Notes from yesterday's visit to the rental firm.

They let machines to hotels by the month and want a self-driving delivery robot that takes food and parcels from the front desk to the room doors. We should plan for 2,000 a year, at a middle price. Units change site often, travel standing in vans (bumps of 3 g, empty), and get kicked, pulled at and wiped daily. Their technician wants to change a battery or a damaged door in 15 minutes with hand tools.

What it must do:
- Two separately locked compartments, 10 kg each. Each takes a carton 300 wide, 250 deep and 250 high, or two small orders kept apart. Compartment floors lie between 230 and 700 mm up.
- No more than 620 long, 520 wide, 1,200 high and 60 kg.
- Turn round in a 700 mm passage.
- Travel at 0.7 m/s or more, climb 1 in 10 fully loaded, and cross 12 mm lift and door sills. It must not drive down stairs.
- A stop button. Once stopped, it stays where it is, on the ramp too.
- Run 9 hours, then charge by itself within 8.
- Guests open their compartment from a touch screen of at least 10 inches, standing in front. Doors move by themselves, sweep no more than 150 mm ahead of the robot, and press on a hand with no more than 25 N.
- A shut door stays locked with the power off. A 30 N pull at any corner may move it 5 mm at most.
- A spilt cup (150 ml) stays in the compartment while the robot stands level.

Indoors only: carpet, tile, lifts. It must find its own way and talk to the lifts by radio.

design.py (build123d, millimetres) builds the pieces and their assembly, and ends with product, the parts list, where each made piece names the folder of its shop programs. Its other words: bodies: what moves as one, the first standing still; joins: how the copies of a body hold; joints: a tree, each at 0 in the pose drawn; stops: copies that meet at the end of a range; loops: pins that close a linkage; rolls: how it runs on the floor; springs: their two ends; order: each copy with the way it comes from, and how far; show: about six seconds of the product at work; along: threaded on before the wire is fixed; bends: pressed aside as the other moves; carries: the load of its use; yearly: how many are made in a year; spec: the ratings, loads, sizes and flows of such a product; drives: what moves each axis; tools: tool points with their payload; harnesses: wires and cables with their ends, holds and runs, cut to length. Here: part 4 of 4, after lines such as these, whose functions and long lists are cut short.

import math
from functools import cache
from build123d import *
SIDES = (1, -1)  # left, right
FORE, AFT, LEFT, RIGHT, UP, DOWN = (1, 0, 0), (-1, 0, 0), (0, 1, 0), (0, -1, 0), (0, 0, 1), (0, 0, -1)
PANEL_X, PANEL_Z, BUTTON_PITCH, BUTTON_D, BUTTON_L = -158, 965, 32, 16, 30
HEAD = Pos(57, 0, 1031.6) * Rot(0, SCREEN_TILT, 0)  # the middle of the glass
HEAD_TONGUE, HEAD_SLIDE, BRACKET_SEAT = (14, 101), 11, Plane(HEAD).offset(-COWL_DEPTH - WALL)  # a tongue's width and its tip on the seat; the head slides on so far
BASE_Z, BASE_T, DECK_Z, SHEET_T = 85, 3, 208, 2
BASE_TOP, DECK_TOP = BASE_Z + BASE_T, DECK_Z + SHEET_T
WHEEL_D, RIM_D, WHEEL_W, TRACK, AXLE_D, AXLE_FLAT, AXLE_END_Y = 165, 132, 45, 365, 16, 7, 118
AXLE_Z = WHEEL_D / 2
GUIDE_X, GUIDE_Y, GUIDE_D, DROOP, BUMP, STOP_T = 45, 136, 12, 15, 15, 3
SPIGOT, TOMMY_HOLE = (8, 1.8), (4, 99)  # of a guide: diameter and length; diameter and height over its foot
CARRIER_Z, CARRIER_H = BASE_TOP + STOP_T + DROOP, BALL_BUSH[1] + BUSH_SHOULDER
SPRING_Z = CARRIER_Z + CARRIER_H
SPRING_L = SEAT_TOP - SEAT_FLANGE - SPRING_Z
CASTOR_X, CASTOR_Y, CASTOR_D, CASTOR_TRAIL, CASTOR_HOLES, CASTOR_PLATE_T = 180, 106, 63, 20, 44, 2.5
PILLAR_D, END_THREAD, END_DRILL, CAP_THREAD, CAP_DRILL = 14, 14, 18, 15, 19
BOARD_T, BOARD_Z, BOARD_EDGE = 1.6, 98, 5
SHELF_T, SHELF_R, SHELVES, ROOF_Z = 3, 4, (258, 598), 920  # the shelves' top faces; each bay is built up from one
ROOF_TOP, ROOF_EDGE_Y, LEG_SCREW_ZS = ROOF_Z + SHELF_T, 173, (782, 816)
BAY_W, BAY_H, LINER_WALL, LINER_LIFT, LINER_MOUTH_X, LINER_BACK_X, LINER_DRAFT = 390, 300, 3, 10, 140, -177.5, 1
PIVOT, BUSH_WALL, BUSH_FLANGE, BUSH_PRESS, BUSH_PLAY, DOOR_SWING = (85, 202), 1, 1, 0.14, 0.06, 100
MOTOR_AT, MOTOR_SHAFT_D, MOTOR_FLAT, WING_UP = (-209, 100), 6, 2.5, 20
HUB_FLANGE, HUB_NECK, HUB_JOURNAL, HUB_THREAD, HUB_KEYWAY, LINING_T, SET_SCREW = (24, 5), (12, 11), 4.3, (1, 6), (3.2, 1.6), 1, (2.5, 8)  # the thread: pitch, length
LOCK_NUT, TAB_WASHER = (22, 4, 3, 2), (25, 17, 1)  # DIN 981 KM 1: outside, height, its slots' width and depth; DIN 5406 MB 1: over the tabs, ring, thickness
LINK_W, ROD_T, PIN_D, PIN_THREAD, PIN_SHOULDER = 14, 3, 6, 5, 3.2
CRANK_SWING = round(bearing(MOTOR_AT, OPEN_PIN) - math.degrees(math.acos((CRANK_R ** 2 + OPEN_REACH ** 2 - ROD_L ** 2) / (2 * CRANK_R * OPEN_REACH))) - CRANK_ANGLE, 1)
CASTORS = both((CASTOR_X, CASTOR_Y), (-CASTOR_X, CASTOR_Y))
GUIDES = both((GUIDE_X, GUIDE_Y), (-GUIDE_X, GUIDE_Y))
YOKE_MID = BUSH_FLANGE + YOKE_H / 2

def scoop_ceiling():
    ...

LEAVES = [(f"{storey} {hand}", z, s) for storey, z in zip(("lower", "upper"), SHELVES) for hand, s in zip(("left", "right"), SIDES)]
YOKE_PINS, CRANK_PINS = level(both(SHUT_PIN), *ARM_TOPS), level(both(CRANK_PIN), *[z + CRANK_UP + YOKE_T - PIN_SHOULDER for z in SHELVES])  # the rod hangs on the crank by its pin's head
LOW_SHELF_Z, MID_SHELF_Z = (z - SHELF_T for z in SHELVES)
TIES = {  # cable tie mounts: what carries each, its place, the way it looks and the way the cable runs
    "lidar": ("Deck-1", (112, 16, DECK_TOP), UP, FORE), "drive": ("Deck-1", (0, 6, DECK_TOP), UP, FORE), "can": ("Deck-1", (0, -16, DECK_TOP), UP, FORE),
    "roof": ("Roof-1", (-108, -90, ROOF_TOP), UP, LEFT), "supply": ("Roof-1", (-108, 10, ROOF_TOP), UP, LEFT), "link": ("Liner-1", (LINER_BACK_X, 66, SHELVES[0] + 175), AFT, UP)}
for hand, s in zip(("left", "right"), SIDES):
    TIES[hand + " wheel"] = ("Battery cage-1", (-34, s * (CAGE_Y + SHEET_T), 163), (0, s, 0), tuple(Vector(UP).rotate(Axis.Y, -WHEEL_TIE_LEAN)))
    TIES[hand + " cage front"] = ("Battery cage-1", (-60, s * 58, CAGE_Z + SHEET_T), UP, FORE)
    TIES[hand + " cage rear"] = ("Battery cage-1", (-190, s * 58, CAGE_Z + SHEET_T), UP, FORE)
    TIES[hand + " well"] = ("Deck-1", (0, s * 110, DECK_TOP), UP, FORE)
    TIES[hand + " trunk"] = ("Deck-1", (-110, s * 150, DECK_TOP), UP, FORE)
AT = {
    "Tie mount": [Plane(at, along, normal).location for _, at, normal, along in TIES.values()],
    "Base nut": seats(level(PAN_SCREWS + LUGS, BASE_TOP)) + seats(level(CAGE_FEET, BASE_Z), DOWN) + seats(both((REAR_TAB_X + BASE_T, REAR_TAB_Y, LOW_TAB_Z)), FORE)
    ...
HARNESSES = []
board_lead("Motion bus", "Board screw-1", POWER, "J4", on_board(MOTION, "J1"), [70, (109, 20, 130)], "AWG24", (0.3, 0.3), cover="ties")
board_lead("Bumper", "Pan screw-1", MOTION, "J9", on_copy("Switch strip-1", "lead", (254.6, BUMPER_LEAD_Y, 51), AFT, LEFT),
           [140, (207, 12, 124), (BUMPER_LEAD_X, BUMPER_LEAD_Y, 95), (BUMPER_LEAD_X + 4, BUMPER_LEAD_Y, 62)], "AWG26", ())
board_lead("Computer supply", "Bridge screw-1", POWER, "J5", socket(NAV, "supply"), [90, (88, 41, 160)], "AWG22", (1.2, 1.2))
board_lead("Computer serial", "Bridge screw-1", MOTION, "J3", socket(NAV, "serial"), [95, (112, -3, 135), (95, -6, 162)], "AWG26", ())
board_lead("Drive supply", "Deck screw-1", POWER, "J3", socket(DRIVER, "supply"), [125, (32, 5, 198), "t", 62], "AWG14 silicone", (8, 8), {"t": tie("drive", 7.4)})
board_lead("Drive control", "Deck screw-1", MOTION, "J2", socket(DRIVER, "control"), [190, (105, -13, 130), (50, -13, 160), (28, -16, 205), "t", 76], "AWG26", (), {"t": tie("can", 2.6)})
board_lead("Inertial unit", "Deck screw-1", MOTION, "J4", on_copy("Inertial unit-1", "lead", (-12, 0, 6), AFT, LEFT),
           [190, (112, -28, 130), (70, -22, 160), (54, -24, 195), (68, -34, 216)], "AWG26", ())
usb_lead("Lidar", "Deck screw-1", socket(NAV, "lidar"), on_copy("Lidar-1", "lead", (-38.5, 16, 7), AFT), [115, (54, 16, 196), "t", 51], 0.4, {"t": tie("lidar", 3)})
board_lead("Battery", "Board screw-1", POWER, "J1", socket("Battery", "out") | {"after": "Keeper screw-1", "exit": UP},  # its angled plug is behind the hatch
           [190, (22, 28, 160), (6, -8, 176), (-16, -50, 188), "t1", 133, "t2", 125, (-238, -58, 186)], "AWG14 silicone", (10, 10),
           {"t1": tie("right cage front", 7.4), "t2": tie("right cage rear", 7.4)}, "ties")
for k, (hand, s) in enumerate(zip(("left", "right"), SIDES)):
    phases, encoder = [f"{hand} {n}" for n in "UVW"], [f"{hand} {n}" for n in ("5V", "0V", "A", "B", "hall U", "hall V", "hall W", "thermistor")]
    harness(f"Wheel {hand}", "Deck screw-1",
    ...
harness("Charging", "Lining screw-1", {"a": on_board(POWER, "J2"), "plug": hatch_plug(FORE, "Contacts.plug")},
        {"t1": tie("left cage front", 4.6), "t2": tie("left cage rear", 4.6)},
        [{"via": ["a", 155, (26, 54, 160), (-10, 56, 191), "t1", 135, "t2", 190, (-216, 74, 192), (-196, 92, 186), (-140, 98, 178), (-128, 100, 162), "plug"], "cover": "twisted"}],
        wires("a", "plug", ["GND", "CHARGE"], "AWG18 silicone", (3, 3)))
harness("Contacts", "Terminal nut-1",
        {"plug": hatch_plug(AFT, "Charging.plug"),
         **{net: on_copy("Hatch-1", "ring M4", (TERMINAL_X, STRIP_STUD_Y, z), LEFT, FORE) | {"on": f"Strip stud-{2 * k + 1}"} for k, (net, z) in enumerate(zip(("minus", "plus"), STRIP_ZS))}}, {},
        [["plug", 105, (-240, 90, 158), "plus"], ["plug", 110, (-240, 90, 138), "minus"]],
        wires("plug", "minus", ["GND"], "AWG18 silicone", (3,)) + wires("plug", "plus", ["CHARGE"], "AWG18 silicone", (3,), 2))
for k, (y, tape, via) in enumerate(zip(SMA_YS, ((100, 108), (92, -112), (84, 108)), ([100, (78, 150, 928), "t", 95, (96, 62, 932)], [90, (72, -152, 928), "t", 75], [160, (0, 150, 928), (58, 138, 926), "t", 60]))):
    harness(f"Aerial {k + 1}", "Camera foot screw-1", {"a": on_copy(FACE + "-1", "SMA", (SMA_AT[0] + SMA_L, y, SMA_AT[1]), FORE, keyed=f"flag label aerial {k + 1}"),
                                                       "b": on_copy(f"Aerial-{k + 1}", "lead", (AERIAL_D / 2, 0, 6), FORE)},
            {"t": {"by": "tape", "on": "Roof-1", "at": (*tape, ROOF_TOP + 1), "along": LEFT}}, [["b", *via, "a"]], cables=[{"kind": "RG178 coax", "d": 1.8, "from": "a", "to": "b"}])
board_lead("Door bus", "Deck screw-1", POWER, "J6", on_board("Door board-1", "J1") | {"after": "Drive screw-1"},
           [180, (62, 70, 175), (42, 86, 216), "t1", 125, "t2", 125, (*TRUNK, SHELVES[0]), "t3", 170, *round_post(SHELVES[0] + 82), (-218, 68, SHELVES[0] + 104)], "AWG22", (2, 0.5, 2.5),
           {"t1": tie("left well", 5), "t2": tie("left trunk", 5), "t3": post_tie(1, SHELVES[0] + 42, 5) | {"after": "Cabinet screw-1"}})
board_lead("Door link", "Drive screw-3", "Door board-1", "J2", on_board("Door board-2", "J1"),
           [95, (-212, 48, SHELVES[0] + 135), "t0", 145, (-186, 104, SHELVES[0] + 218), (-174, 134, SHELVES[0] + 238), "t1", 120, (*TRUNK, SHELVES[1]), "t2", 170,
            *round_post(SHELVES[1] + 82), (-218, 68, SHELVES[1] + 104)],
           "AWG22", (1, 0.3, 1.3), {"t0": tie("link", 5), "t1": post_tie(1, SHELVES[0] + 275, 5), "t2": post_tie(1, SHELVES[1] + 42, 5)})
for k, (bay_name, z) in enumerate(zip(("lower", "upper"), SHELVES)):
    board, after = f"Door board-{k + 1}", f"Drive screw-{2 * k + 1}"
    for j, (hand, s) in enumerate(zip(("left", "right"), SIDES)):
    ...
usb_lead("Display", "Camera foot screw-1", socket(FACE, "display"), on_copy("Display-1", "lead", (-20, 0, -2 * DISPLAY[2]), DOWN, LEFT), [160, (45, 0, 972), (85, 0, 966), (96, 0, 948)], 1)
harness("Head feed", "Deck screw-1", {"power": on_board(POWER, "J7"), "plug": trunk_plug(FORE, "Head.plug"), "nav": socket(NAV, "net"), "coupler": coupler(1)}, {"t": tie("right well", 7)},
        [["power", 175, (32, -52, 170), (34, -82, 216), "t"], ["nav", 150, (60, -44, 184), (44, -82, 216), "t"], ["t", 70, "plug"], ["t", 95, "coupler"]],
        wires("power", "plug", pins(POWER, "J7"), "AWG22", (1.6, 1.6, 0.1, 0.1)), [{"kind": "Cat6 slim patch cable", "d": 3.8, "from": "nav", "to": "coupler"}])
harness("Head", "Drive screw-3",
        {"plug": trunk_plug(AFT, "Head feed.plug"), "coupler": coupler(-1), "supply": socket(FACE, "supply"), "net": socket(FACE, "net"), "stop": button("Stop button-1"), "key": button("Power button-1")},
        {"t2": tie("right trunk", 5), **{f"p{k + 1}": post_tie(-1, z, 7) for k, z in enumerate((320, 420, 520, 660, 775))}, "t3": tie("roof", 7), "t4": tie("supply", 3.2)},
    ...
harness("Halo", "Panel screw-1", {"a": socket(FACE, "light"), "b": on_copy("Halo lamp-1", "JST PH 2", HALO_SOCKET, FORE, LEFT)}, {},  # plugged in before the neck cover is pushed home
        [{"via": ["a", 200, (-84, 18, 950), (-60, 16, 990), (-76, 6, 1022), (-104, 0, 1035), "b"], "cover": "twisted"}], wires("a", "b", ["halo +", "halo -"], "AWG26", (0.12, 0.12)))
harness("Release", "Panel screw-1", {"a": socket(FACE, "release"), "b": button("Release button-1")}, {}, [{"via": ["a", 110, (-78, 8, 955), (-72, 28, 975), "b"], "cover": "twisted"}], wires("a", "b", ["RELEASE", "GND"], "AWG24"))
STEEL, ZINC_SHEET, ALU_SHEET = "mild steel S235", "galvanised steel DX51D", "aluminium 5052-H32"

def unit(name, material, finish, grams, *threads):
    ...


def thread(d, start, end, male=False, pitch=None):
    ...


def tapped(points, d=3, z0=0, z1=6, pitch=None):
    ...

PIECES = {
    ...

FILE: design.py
    "Halo lamp": unit("flexible COB LED strip 8 x 2, 12 V 1.4 W, with JST PH socket", "PC", "white plastic", 12),
    "Net coupler": unit("RJ45 inline coupler, self-adhesive", "ABS", "white plastic", 10),
    "End switch": unit("inductive proximity sensor M5 x 25, 12 V, NPN", "stainless steel 304", "stainless steel", 4, thread(5, (0, 0, 0), (0, 0, 20), True, 0.5)),
    "Stop button": unit("emergency stop switch 16 mm, latching, normally closed, 3 A", "PC", "#c8201c plastic", 22, thread(BUTTON_D, (0, 0, 0), (0, 0, -12), True, 1)),
    "Release button": unit("push switch 16 mm, momentary, 60 V 2 A", "stainless steel 304", "stainless steel", 16, thread(BUTTON_D, (0, 0, 0), (0, 0, -12), True, 1)),
    "Power button": unit("push switch 16 mm, latching, 60 V 2 A", "stainless steel 304", "stainless steel", 16, thread(BUTTON_D, (0, 0, 0), (0, 0, -12), True, 1)),
    "Tie mount": unit("self-adhesive cable tie mount 19 x 19", "PA6", "white plastic", 1),
    "Button nut": unit("panel nut M16x1", "brass C360", "nickel", 3, thread(BUTTON_D, (0, 0, 0), (0, 0, 3), pitch=1)),
    "Switch strip": unit("safety edge switch 28 x 8, normally closed, opens at 20 N, 24 V 0.5 A", "rubber EPDM", "black rubber", 100),
    "Guide bush": unit("linear ball bush LM12LUU, 12 x 21 x 57", "bearing steel 100Cr6", "steel", 60),
    "Hinge bush": unit("flanged polymer bush 8 x 10 x 4", "acetal (POM)", "#d9c76a plastic", 0.3),
    "Hub bush": unit("flanged polymer bush 12 x 14 x 4", "acetal (POM)", "#d9c76a plastic", 0.4),
    "Flank screw": unit("shoulder screw 6 x 10, M5", "alloy steel 42CrMo4", "blackened steel", 6, thread(5, (0, 0, 0), (0, 0, -9.5), True)),
    "Clutch nut": unit("lock nut DIN 981 KM 1, M12x1", "steel C45", "steel", 7, thread(HUB_NECK[0], (0, 0, 0), (0, 0, LOCK_NUT[1]), pitch=HUB_THREAD[0])),
    "Clutch washer": unit("tab washer DIN 5406 MB 1", "steel DC01", "steel", 2),
    "Corner bracket": unit("die-cast corner bracket 28 x 28 x 20, for slot 6", "aluminium A380", "aluminium", 12),
    "Slot nut": unit("slot nut M4, for slot 6", STEEL, "zinc steel", 2, *tapped([(0, 0)], 4, -0.6, -5.3)),
    "Battery pad": unit("self-adhesive foam pad 20 x 20 x 3", "foam", "black rubber", 0.3),
    "Link pin": unit("low-head shoulder screw 6 x 3.2, M5", "alloy steel 42CrMo4", "blackened steel", 2, thread(PIN_THREAD, (0, 0, 0), (0, 0, -ROD_T), True)),
    "Disc spring": unit("disc spring DIN 2093 C 25 x 12.2 x 0.7, 1.6 high when free", "spring steel", "blackened steel", 2),
    "Clutch lining": unit("friction washer 24 x 12.2 x 1", "phenolic laminate", "brown plastic", 0.5),
    "Standoff": unit("hexagon spacer M3 x 10, tapped through", "brass C360", "nickel", 2, *tapped([(0, 0)], 3, 0, BOARD_Z - BASE_TOP)),
    "Grommet": unit("open grommet 19 x 23 for 3 mm sheet", "rubber", "black rubber", 2)}
for name, length, spigot in (("Pillar", DECK_Z - BASE_TOP, 0), ("Guide", DECK_Z - BASE_TOP, SPIGOT[1]), ("Riser", LOW_SHELF_Z - DECK_TOP, 0)):
    PIECES[name]["threads"] = tapped([(0, 0)], 6, -spigot, END_THREAD - spigot) + tapped([(0, 0)], 6, length + spigot, length + spigot - END_THREAD)
PIECES["Clutch hub"]["threads"] = [thread(SET_SCREW[0], (0, -HUB_FLANGE[0] / 2, -HUB_FLANGE[1] / 2), (0, -MOTOR_FLAT, -HUB_FLANGE[1] / 2), pitch=0.45),
                                   thread(HUB_NECK[0], (0, 0, HUB_NECK[1]), (0, 0, HUB_NECK[1] - HUB_THREAD[1]), True, HUB_THREAD[0])]


def every(*names):
    return [f"{name}-{k + 1}" for name in names for k in range(len(AT.get(name, [None])))]


def share(k, count, *names):
    """The copies that belong to the k-th of so many like assemblies, where they take turns in the list."""
    return [copy for name in names for copy in every(name)[k::count]]


def storey(k, *names):
    """The copies of the lower (0) or upper (1) bay."""
    return [copy for name in names for n in [len(AT[name]) // 2] for copy in every(name)[k * n:(k + 1) * n]]


def mounts(sheet):
    return [copy for copy, (carrier, *_) in zip(every("Tie mount"), TIES.values()) if carrier == sheet]


def put(names, way=UP, travel=60):
    return {"put": [names] if isinstance(names, str) else names, "from": way, "travel": travel}


def fit(names, travel=20, turn=1):
    """Steps that bring fasteners in along their own axes."""
    ways = {}
    for copy in names:
        name, number = copy.rsplit("-", 1)
        ways.setdefault(tuple(round(turn * v, 4) for v in Plane(AT[name][int(number) - 1]).z_dir), []).append(copy)
    return [put(group, way, travel) for way, group in ways.items()]


def aside(name, steps, way, travel):
    return [{"group": name, "steps": steps}, put("@" + name, way, travel)]


BODIES, JOINTS, STOPS, LOOPS, DRIVES, SPRINGS = {"chassis": ["Base plate-1"]}, [], [], [], [], []
for k, (hand, s) in enumerate(zip(("left", "right"), SIDES)):
    carrier, wheel = f"{hand} suspension", f"{hand} wheel"
    BODIES[carrier] = share(k, 2, "Wheel carrier", "Axle cap", "Axle screw", "Guide bush", "Hub stator") + storey(1, "Stop ring")[k::2]
    BODIES[wheel] = share(k, 2, "Hub rotor", "Tyre")
    JOINTS += [{"name": carrier, "type": "slide", "on": "chassis", "moves": carrier, "at": (GUIDE_X, s * GUIDE_Y, CARRIER_Z + CARRIER_H / 2), "axis": UP, "range": (-DROOP, BUMP)},
               {"name": wheel, "type": "hinge", "on": carrier, "moves": wheel, "at": (0, s * TRACK / 2, AXLE_Z), "axis": LEFT}]
    STOPS += [{"joint": carrier, "at": -DROOP, "between": [f"Guide bush-{k + 1}", f"Stop ring-{k + 1}"]},
              {"joint": carrier, "at": BUMP, "between": [f"Stop ring-{k + 5}", f"Spring seat-{k + 1}"]}]
    SPRINGS += [{"copy": copy, "from": [carrier, (*at, SPRING_Z)], "to": ["chassis", (*at, SPRING_Z + SPRING_L)]} for copy, at in zip(share(k, 2, "Spring"), GUIDES[k::2])]
    DRIVES.append({"joint": wheel, "by": share(k, 2, "Hub stator", "Hub rotor"), "rated": 5, "peak": 15, "speed": 556})
for k, (x, y) in enumerate(CASTORS):
    castor = f"{'front' if x > 0 else 'rear'} {'left' if y > 0 else 'right'} castor"
    BODIES[castor], BODIES[castor + " wheel"] = share(k, 4, "Castor fork"), share(k, 4, "Castor wheel")
    JOINTS += [{"name": castor, "type": "hinge", "on": "chassis", "moves": castor, "at": (x, y, 73), "axis": UP},
               {"name": castor + " wheel", "type": "hinge", "on": castor, "moves": castor + " wheel", "at": (x - CASTOR_TRAIL, y, CASTOR_D / 2), "axis": LEFT}]
for k, (leaf, z, s) in enumerate(LEAVES):  # the crank rocks the yoke through the rod, and locks it by passing dead centre
    door, rod, crank, axis = leaf + " door", leaf + " rod", leaf + " door crank", (0, 0, s)
    BODIES[door] = [door.capitalize() + "-1", leaf.capitalize() + " inner skin-1", f"Link pin-{k + 1}", *share(k, 4, "Hinge yoke", "Hinge bush", "Door screw")]
    BODIES[rod] = [f"Push rod-{k + 1}", f"Link pin-{k + 5}"]
    BODIES[crank] = share(k, 4, "Crank", "Clutch hub", "Disc spring", "Clutch lining", "Clutch washer", "Clutch nut", "Door motor shaft", "Set screw")
    STOPS += [{"joint": crank, "at": 0, "between": share(k, 4, "Crank", "Crank stop")},
              {"joint": crank, "at": CRANK_SWING, "between": [f"Hinge yoke-{k + 1}", storey(k // 2, "Door buffer")[2 + k % 2]]}]
    JOINTS += [{"name": crank, "type": "hinge", "on": "chassis", "moves": crank, "at": (MOTOR_AT[0], s * MOTOR_AT[1], z + WING_UP + 10), "axis": axis, "range": (0, CRANK_SWING)},
               {"name": rod, "type": "hinge", "on": crank, "moves": rod, "at": CRANK_PINS[k], "axis": axis},
               {"name": door, "type": "hinge", "on": "chassis", "moves": door, "at": (PIVOT[0], s * PIVOT[1], z + YOKE_MID), "axis": axis}]
    LOOPS.append({"between": [rod, door], "at": YOKE_PINS[k], "axis": axis})
    DRIVES.append({"joint": crank, "by": share(k, 4, "Door motor", "Door motor shaft"), "rated": 1.5, "peak": 2, "speed": 60, "brake": True})
for k, bay_name in enumerate(("lower", "upper")):
    BODIES[bay_name + " divider"] = storey(k, "Divider")
    JOINTS.append({"name": bay_name + " divider", "type": "slide", "on": "chassis", "moves": bay_name + " divider", "at": (0, 0, SHELVES[k] + YOKE_MID), "axis": FORE, "range": (0, 440),
                   "comes_out": True, "after": {f"{bay_name} {hand} door crank": CRANK_SWING for hand in ("left", "right")}})

PRESSED = {"Base plate-1": ("Base nut", "Castor nut"), "Computer bridge-1": ("Bridge nut",), "Battery cage-1": ("Cage nut",), "Deck-1": ("Deck nut",), "Lower shelf-1": ("Lower shelf nut",),
           "Middle shelf-1": ("Middle shelf nut", "Shelf tab nut"), "Roof-1": ("Roof nut", "Roof unit nut"), "Screen bracket-1": ("Head nut",)}
JOINS = [
    *[[copy, sheet, "press"] for sheet, names in PRESSED.items() for copy in every(*names)],
    *[[copy, f"Wheel carrier-{k + 1}", "glue"] for k in range(2) for copy in share(k, 2, "Guide bush")],  # with retaining compound, up to the shoulder
    *[[f"{leaf.capitalize()} inner skin-1", f"{leaf.capitalize()} door-1", "glue"] for leaf, _, _ in LEAVES],
    *[[copy, f"Drive bracket-{k + 1}", "press"] for k in range(2) for copy in storey(k, "Crank stop")],
    *[[copy, f"Hinge yoke-{k + 1}", "press"] for k in range(4) for copy in share(k, 4, "Hinge bush")],
    *[[copy, f"Charging strip-{k + 1}", "press"] for k in range(2) for copy in storey(k, "Strip stud")],
    *[[f"Stop ring-{k + 1}", "Base plate-1", "glue"] for k in range(4)],
    *[[f"Stop ring-{k + 5}", f"Wheel carrier-{k % 2 + 1}", "glue"] for k in range(4)],
    *[[copy, shelf, "glue"] for k, shelf in enumerate(every("Lower shelf", "Middle shelf")) for copy in storey(k, "Sill pad", "Front pad", "Rear pad", "Door buffer")],
    *[[copy, shelf, "press"] for k, shelf in enumerate(every("Lower shelf", "Middle shelf")) for copy in storey(k, "Stop pin", "Hub bush")],
    *[[copy, "Battery cage-1" if k else "Battery keeper-1", "glue"] for k, copy in enumerate(every("Battery pad"))],
    *[[copy, f"Liner-{k + 1}", "glue"] for k in range(2) for copy in storey(k, "Bay lamp", "Sill lip")],
    *[[copy, "Skirt-1", "glue"] for copy in every("Sonar", "Ranger")],
    ["Switch strip-1", "Belly pan-1", "glue"], ["Bumper-1", "Switch strip-1", "glue"], ["Light guide-1", "Neck cover-1", "glue"],
    ["Halo lamp-1", "Light guide-1", "glue"], ["Net coupler-1", "Deck-1", "glue"],
    *[[copy, sheet, "glue"] for sheet in every("Battery cage", "Deck", "Liner", "Roof") for copy in mounts(sheet)],
    ["Glass tape-1", "Cowl-1", "glue"], ["Cover glass-1", "Glass tape-1", "glue"], ["Display-1", "Cover glass-1", "glue"], ["Sensor window-1", "Roof-1", "glue"]]


def wheel_steps(k):
    return aside(f"wheel unit {k + 1}", [
        put(share(k, 2, "Wheel carrier")), *fit(share(k, 2, "Guide bush"), 60), put(storey(1, "Stop ring")[k::2]), put(share(k, 2, "Hub stator", "Hub rotor", "Tyre"), DOWN, 30),
        put(share(k, 2, "Axle cap"), DOWN, 30), *fit(share(k, 2, "Axle screw"), 25)], UP, 220)


def door_steps(j):
    """A leaf comes in round its open stop, and is hung on its own pin as soon as it stands in its place."""
    leaf, z, s = LEAVES[j]
    return [{"group": f"door {j + 1}", "steps": [
        put(share(j, 4, "Hinge yoke")), *fit(share(j, 4, "Hinge bush")), put(f"Push rod-{j + 1}", UP, 10), put(f"Link pin-{j + 1}", UP, 10),
        *aside(f"leaf {j + 1}", [put(f"{leaf.capitalize()} door-1"), put(f"{leaf.capitalize()} inner skin-1", AFT, 160)], FORE, 160), *fit(share(j, 4, "Door screw"))]},
        {"put": [f"@door {j + 1}"], "path": [(44, 0, 0), (10, -22 * s, 0), (66, 22 * s, 0), (400, 0, 0)]},
        put(f"Hinge pin-{j + 1}", UP, ROOF_TOP + 10 - z), put(f"Hinge clip-{j + 1}", (0, s, 0), 30)]


def behind_leaves(pair):
    return [{"put": [copy], "path": [(0, 0, 12), (0, s * 8, 0), (-30, 0, 0), (0, s * 60, 0)]} for copy, s in zip(pair, SIDES)]


def clutch_steps(j):
    return aside(f"clutch {j + 1}", [
        put(f"Clutch hub-{j + 1}"), *[put(copy, UP, 20) for copy in share(j, 4, "Clutch lining", "Crank", "Disc spring", "Clutch washer", "Clutch nut")]], DOWN, 30)


def bay_steps(k):
    left, right = 2 * k, 2 * k + 1
    return [put(storey(k, "Sill pad", "Front pad", "Rear pad") + storey(k, "Door buffer")[:2], UP, 20), *aside(f"liner {k + 1}", [
        put(storey(k, "Liner")), put(storey(k, "Sill lip"), UP, 20), put(storey(k, "Fan", "Bay lamp", "Door board"), AFT, 30),
        *fit(storey(k, "Fan screw", "Door board screw") + mounts(f"Liner-{k + 1}"))], FORE, 480),
        *fit(storey(k, "Liner bolt"), 35), *fit(storey(k, "Liner nut")), put(storey(k, "Divider"), FORE, 450),
        *door_steps(left), *door_steps(right), *behind_leaves(storey(k, "Door buffer")[2:]), *aside(f"door drive {k + 1}", [
            put(storey(k, "Drive bracket")), put(storey(k, "Crank stop"), UP, 20), *[put(share(j, 4, "Door motor", "Door motor shaft"), UP, 30) for j in (left, right)],
            *fit(storey(k, "Motor screw")), *clutch_steps(left), *clutch_steps(right), *fit(storey(k, "Set screw")), *fit(storey(k, "End switch")), *fit(storey(k, "Switch nut"))], UP, 12),
        *fit(storey(k, "Drive screw")), put([f"Link pin-{left + 5}", f"Link pin-{right + 5}"], UP, 20)]


HEAD_UP = tuple(Plane(HEAD).z_dir)
HEAD_DOWN = tuple(-Plane(HEAD).z_dir)
ORDER = [
    put("Base plate-1"), *fit(every("Base nut", "Castor nut")), put("Grommet-1"),
    *[put(share(k, 4, "Castor plate", "Castor fork", "Castor wheel"), DOWN) for k in range(4)], *fit(every("Castor screw")),
    put(every("Pillar", "Guide")), *fit(every("Base screw")), put(storey(0, "Stop ring"), UP, 130), *wheel_steps(0), *wheel_steps(1),
    *[step for k in range(4) for step in (put(f"Spring-{k + 1}", UP, 80), put(f"Spring seat-{k + 1}", UP, 70), put(f"Spring clip-{k + 1}", AFT, 30))],
    *aside("cage", [put("Battery cage-1"), *fit(every("Cage nut") + every("Battery pad")[1:] + mounts("Battery cage-1"))], UP, 130), *fit(every("Standoff", "Standoff screw")),
    put(every("Power board", "Motion board"), UP, 130), *fit(every("Cage screw", "Board screw")),
    *aside("bridge", [put("Computer bridge-1"), *fit(every("Bridge nut")), put("Navigation computer-1"), *fit(every("Computer screw"))], UP, 130), *fit(every("Bridge screw")),
    *aside("pan", [put("Belly pan-1"), put("Switch strip-1", FORE, 100), put("Bumper-1", FORE, 120)], DOWN, 110), *fit(every("Pan screw"), 60),
    *aside("deck", [put("Deck-1"), *fit(every("Deck nut") + mounts("Deck-1")), put(every("Riser", "Lidar", "Servo driver", "Inertial unit", "Net coupler")), *fit(every("Riser screw", "Deck unit screw"))], UP, 60),
    *fit(every("Deck screw")), put("Slot lining-1"), *fit(every("Lining screw"), 30),
    *aside("skirt", [put("Skirt-1"), put(every("Sonar", "Ranger"), AFT, 20)], FORE, 140),
    *fit(every("Skirt screw"), 30),
    *aside("cabinet floor", [put("Lower shelf-1"), *fit(every("Lower shelf nut") + storey(0, "Stop pin")), put(["Grommet-2", "Grommet-3", *storey(0, "Hub bush"), *every("Post")]),
                             *fit(every("Post screw")), put(every("Slot nut"), UP, 580), put(every("Corner bracket")), *fit(every("Corner screw"))], UP, 60),
    *fit(every("Cabinet screw")),
    *aside("middle shelf", [put("Middle shelf-1"), *fit(every("Middle shelf nut", "Shelf tab nut") + storey(1, "Stop pin")), put(["Grommet-4", "Grommet-5", *storey(1, "Hub bush")]),
                            put(["Middle band-1", "Shelf bearer-1"], DOWN), *fit(every("Band screw", "Bearer screw"))], UP, 280),
    *fit(every("Shelf bolt"), 30),
    *aside("roof", [put("Roof-1"), *fit(every("Roof nut", "Roof unit nut") + mounts("Roof-1")),
                    put(every("Interface computer", "Speaker", "Aerial")), *fit(every("Roof unit screw", "Aerial nut")),
                    *aside("cameras", [put("Camera bracket-1"), put(every("Stereo camera"), FORE), *fit(every("Camera screw"))], UP, 60), *fit(every("Camera foot screw"))], UP, 140),
    *fit(every("Roof screw", "Leg screw")), *bay_steps(0), *bay_steps(1),
    put("Battery-1", AFT, 280), *aside("keeper", [put("Battery keeper-1"), *fit(["Battery pad-1"])], AFT, 60), *fit(every("Keeper screw")),
    put("Left flank-1", LEFT, 120), put("Right flank-1", RIGHT, 120), *fit(every("Flank screw", "Lug screw", "Tongue screw")), put("Sensor window-1", FORE),
    {"group": "head", "steps": [put("Cowl-1"), put("Glass tape-1", HEAD_UP),
                                *aside("screen", [put("Cover glass-1"), put("Display-1", HEAD_DOWN)], HEAD_UP, 60), put("Head band-1", HEAD_DOWN),
                                *aside("screen bracket", [put("Screen bracket-1"), *fit(every("Head nut"), 8)], HEAD_DOWN, 80), *fit(every("Cowl screw"))]},
    {"put": ["@head"], "path": [tuple(-BRACKET_SEAT.x_dir * HEAD_SLIDE), (0, 0, 120)]}, *fit(every("Head screw"), 100),
    *aside("buttons", [put("Button panel-1"), *fit(every("Stop button", "Release button", "Power button"), 40), *fit(every("Button nut"), 40)], AFT, 60), *fit(every("Panel screw")),
    *aside("neck", [put("Neck cover-1"), *aside("halo", [put("Light guide-1"), put("Halo lamp-1", tuple(scoop_ceiling().z_dir), 20)], AFT, 160)], AFT, 360), *fit(every("Neck screw"), 50),
    *aside("hatch", [put("Hatch-1"), *[step for k in range(2) for step in aside(f"contact {k + 1}", [put(f"Charging strip-{k + 1}"), put(storey(k, "Strip stud"), AFT, 20)], AFT, 30)],
                     *fit(every("Strip nut")), *fit(every("Terminal nut"))], AFT, 60),
    put("Rear shell-1", AFT), *fit(every("Rear screw"), 40)]

product = {
    "name": "Two-bay hotel delivery robot",
    "yearly": 2000,
    "pieces": PIECES, "bodies": BODIES, "joins": JOINS, "joints": JOINTS, "stops": STOPS, "loops": LOOPS, "springs": SPRINGS, "drives": DRIVES,
    "rolls": {"along": FORE, "wheels": [[joint["name"], BODIES[joint["moves"]][-1]] for joint in JOINTS if joint["name"].endswith("wheel")]},
    "tools": [{"on": f"Liner-{k + 1}", "at": (0, 0, z + LINER_LIFT + 5), "payload_kg": 10} for k, z in enumerate(SHELVES)],
    "carries": [{"on": [liner], "newtons": 98} for liner in every("Liner")],
    "bends": [list(pair) for pair in zip(every("Sill lip"), every("Divider"))],
    "harnesses": HARNESSES,
    "order": ORDER,
    "show": [{"move": {"roll": 600}, "seconds": 1.5},
             {"move": {leaf + " door crank": CRANK_SWING for leaf, _, _ in LEAVES}, "seconds": 2.6},
             {"light": True, "seconds": 0.5},
             {"move": {leaf + " door crank": 0 for leaf, _, _ in LEAVES}, "seconds": 2.6},
             {"move": {"roll": 0}, "seconds": 1.5}],
    "spec": {"size": [549, 459, 1081], "grams": 48000, "volts": 48, "watts": 55, "run_hours": 9}}
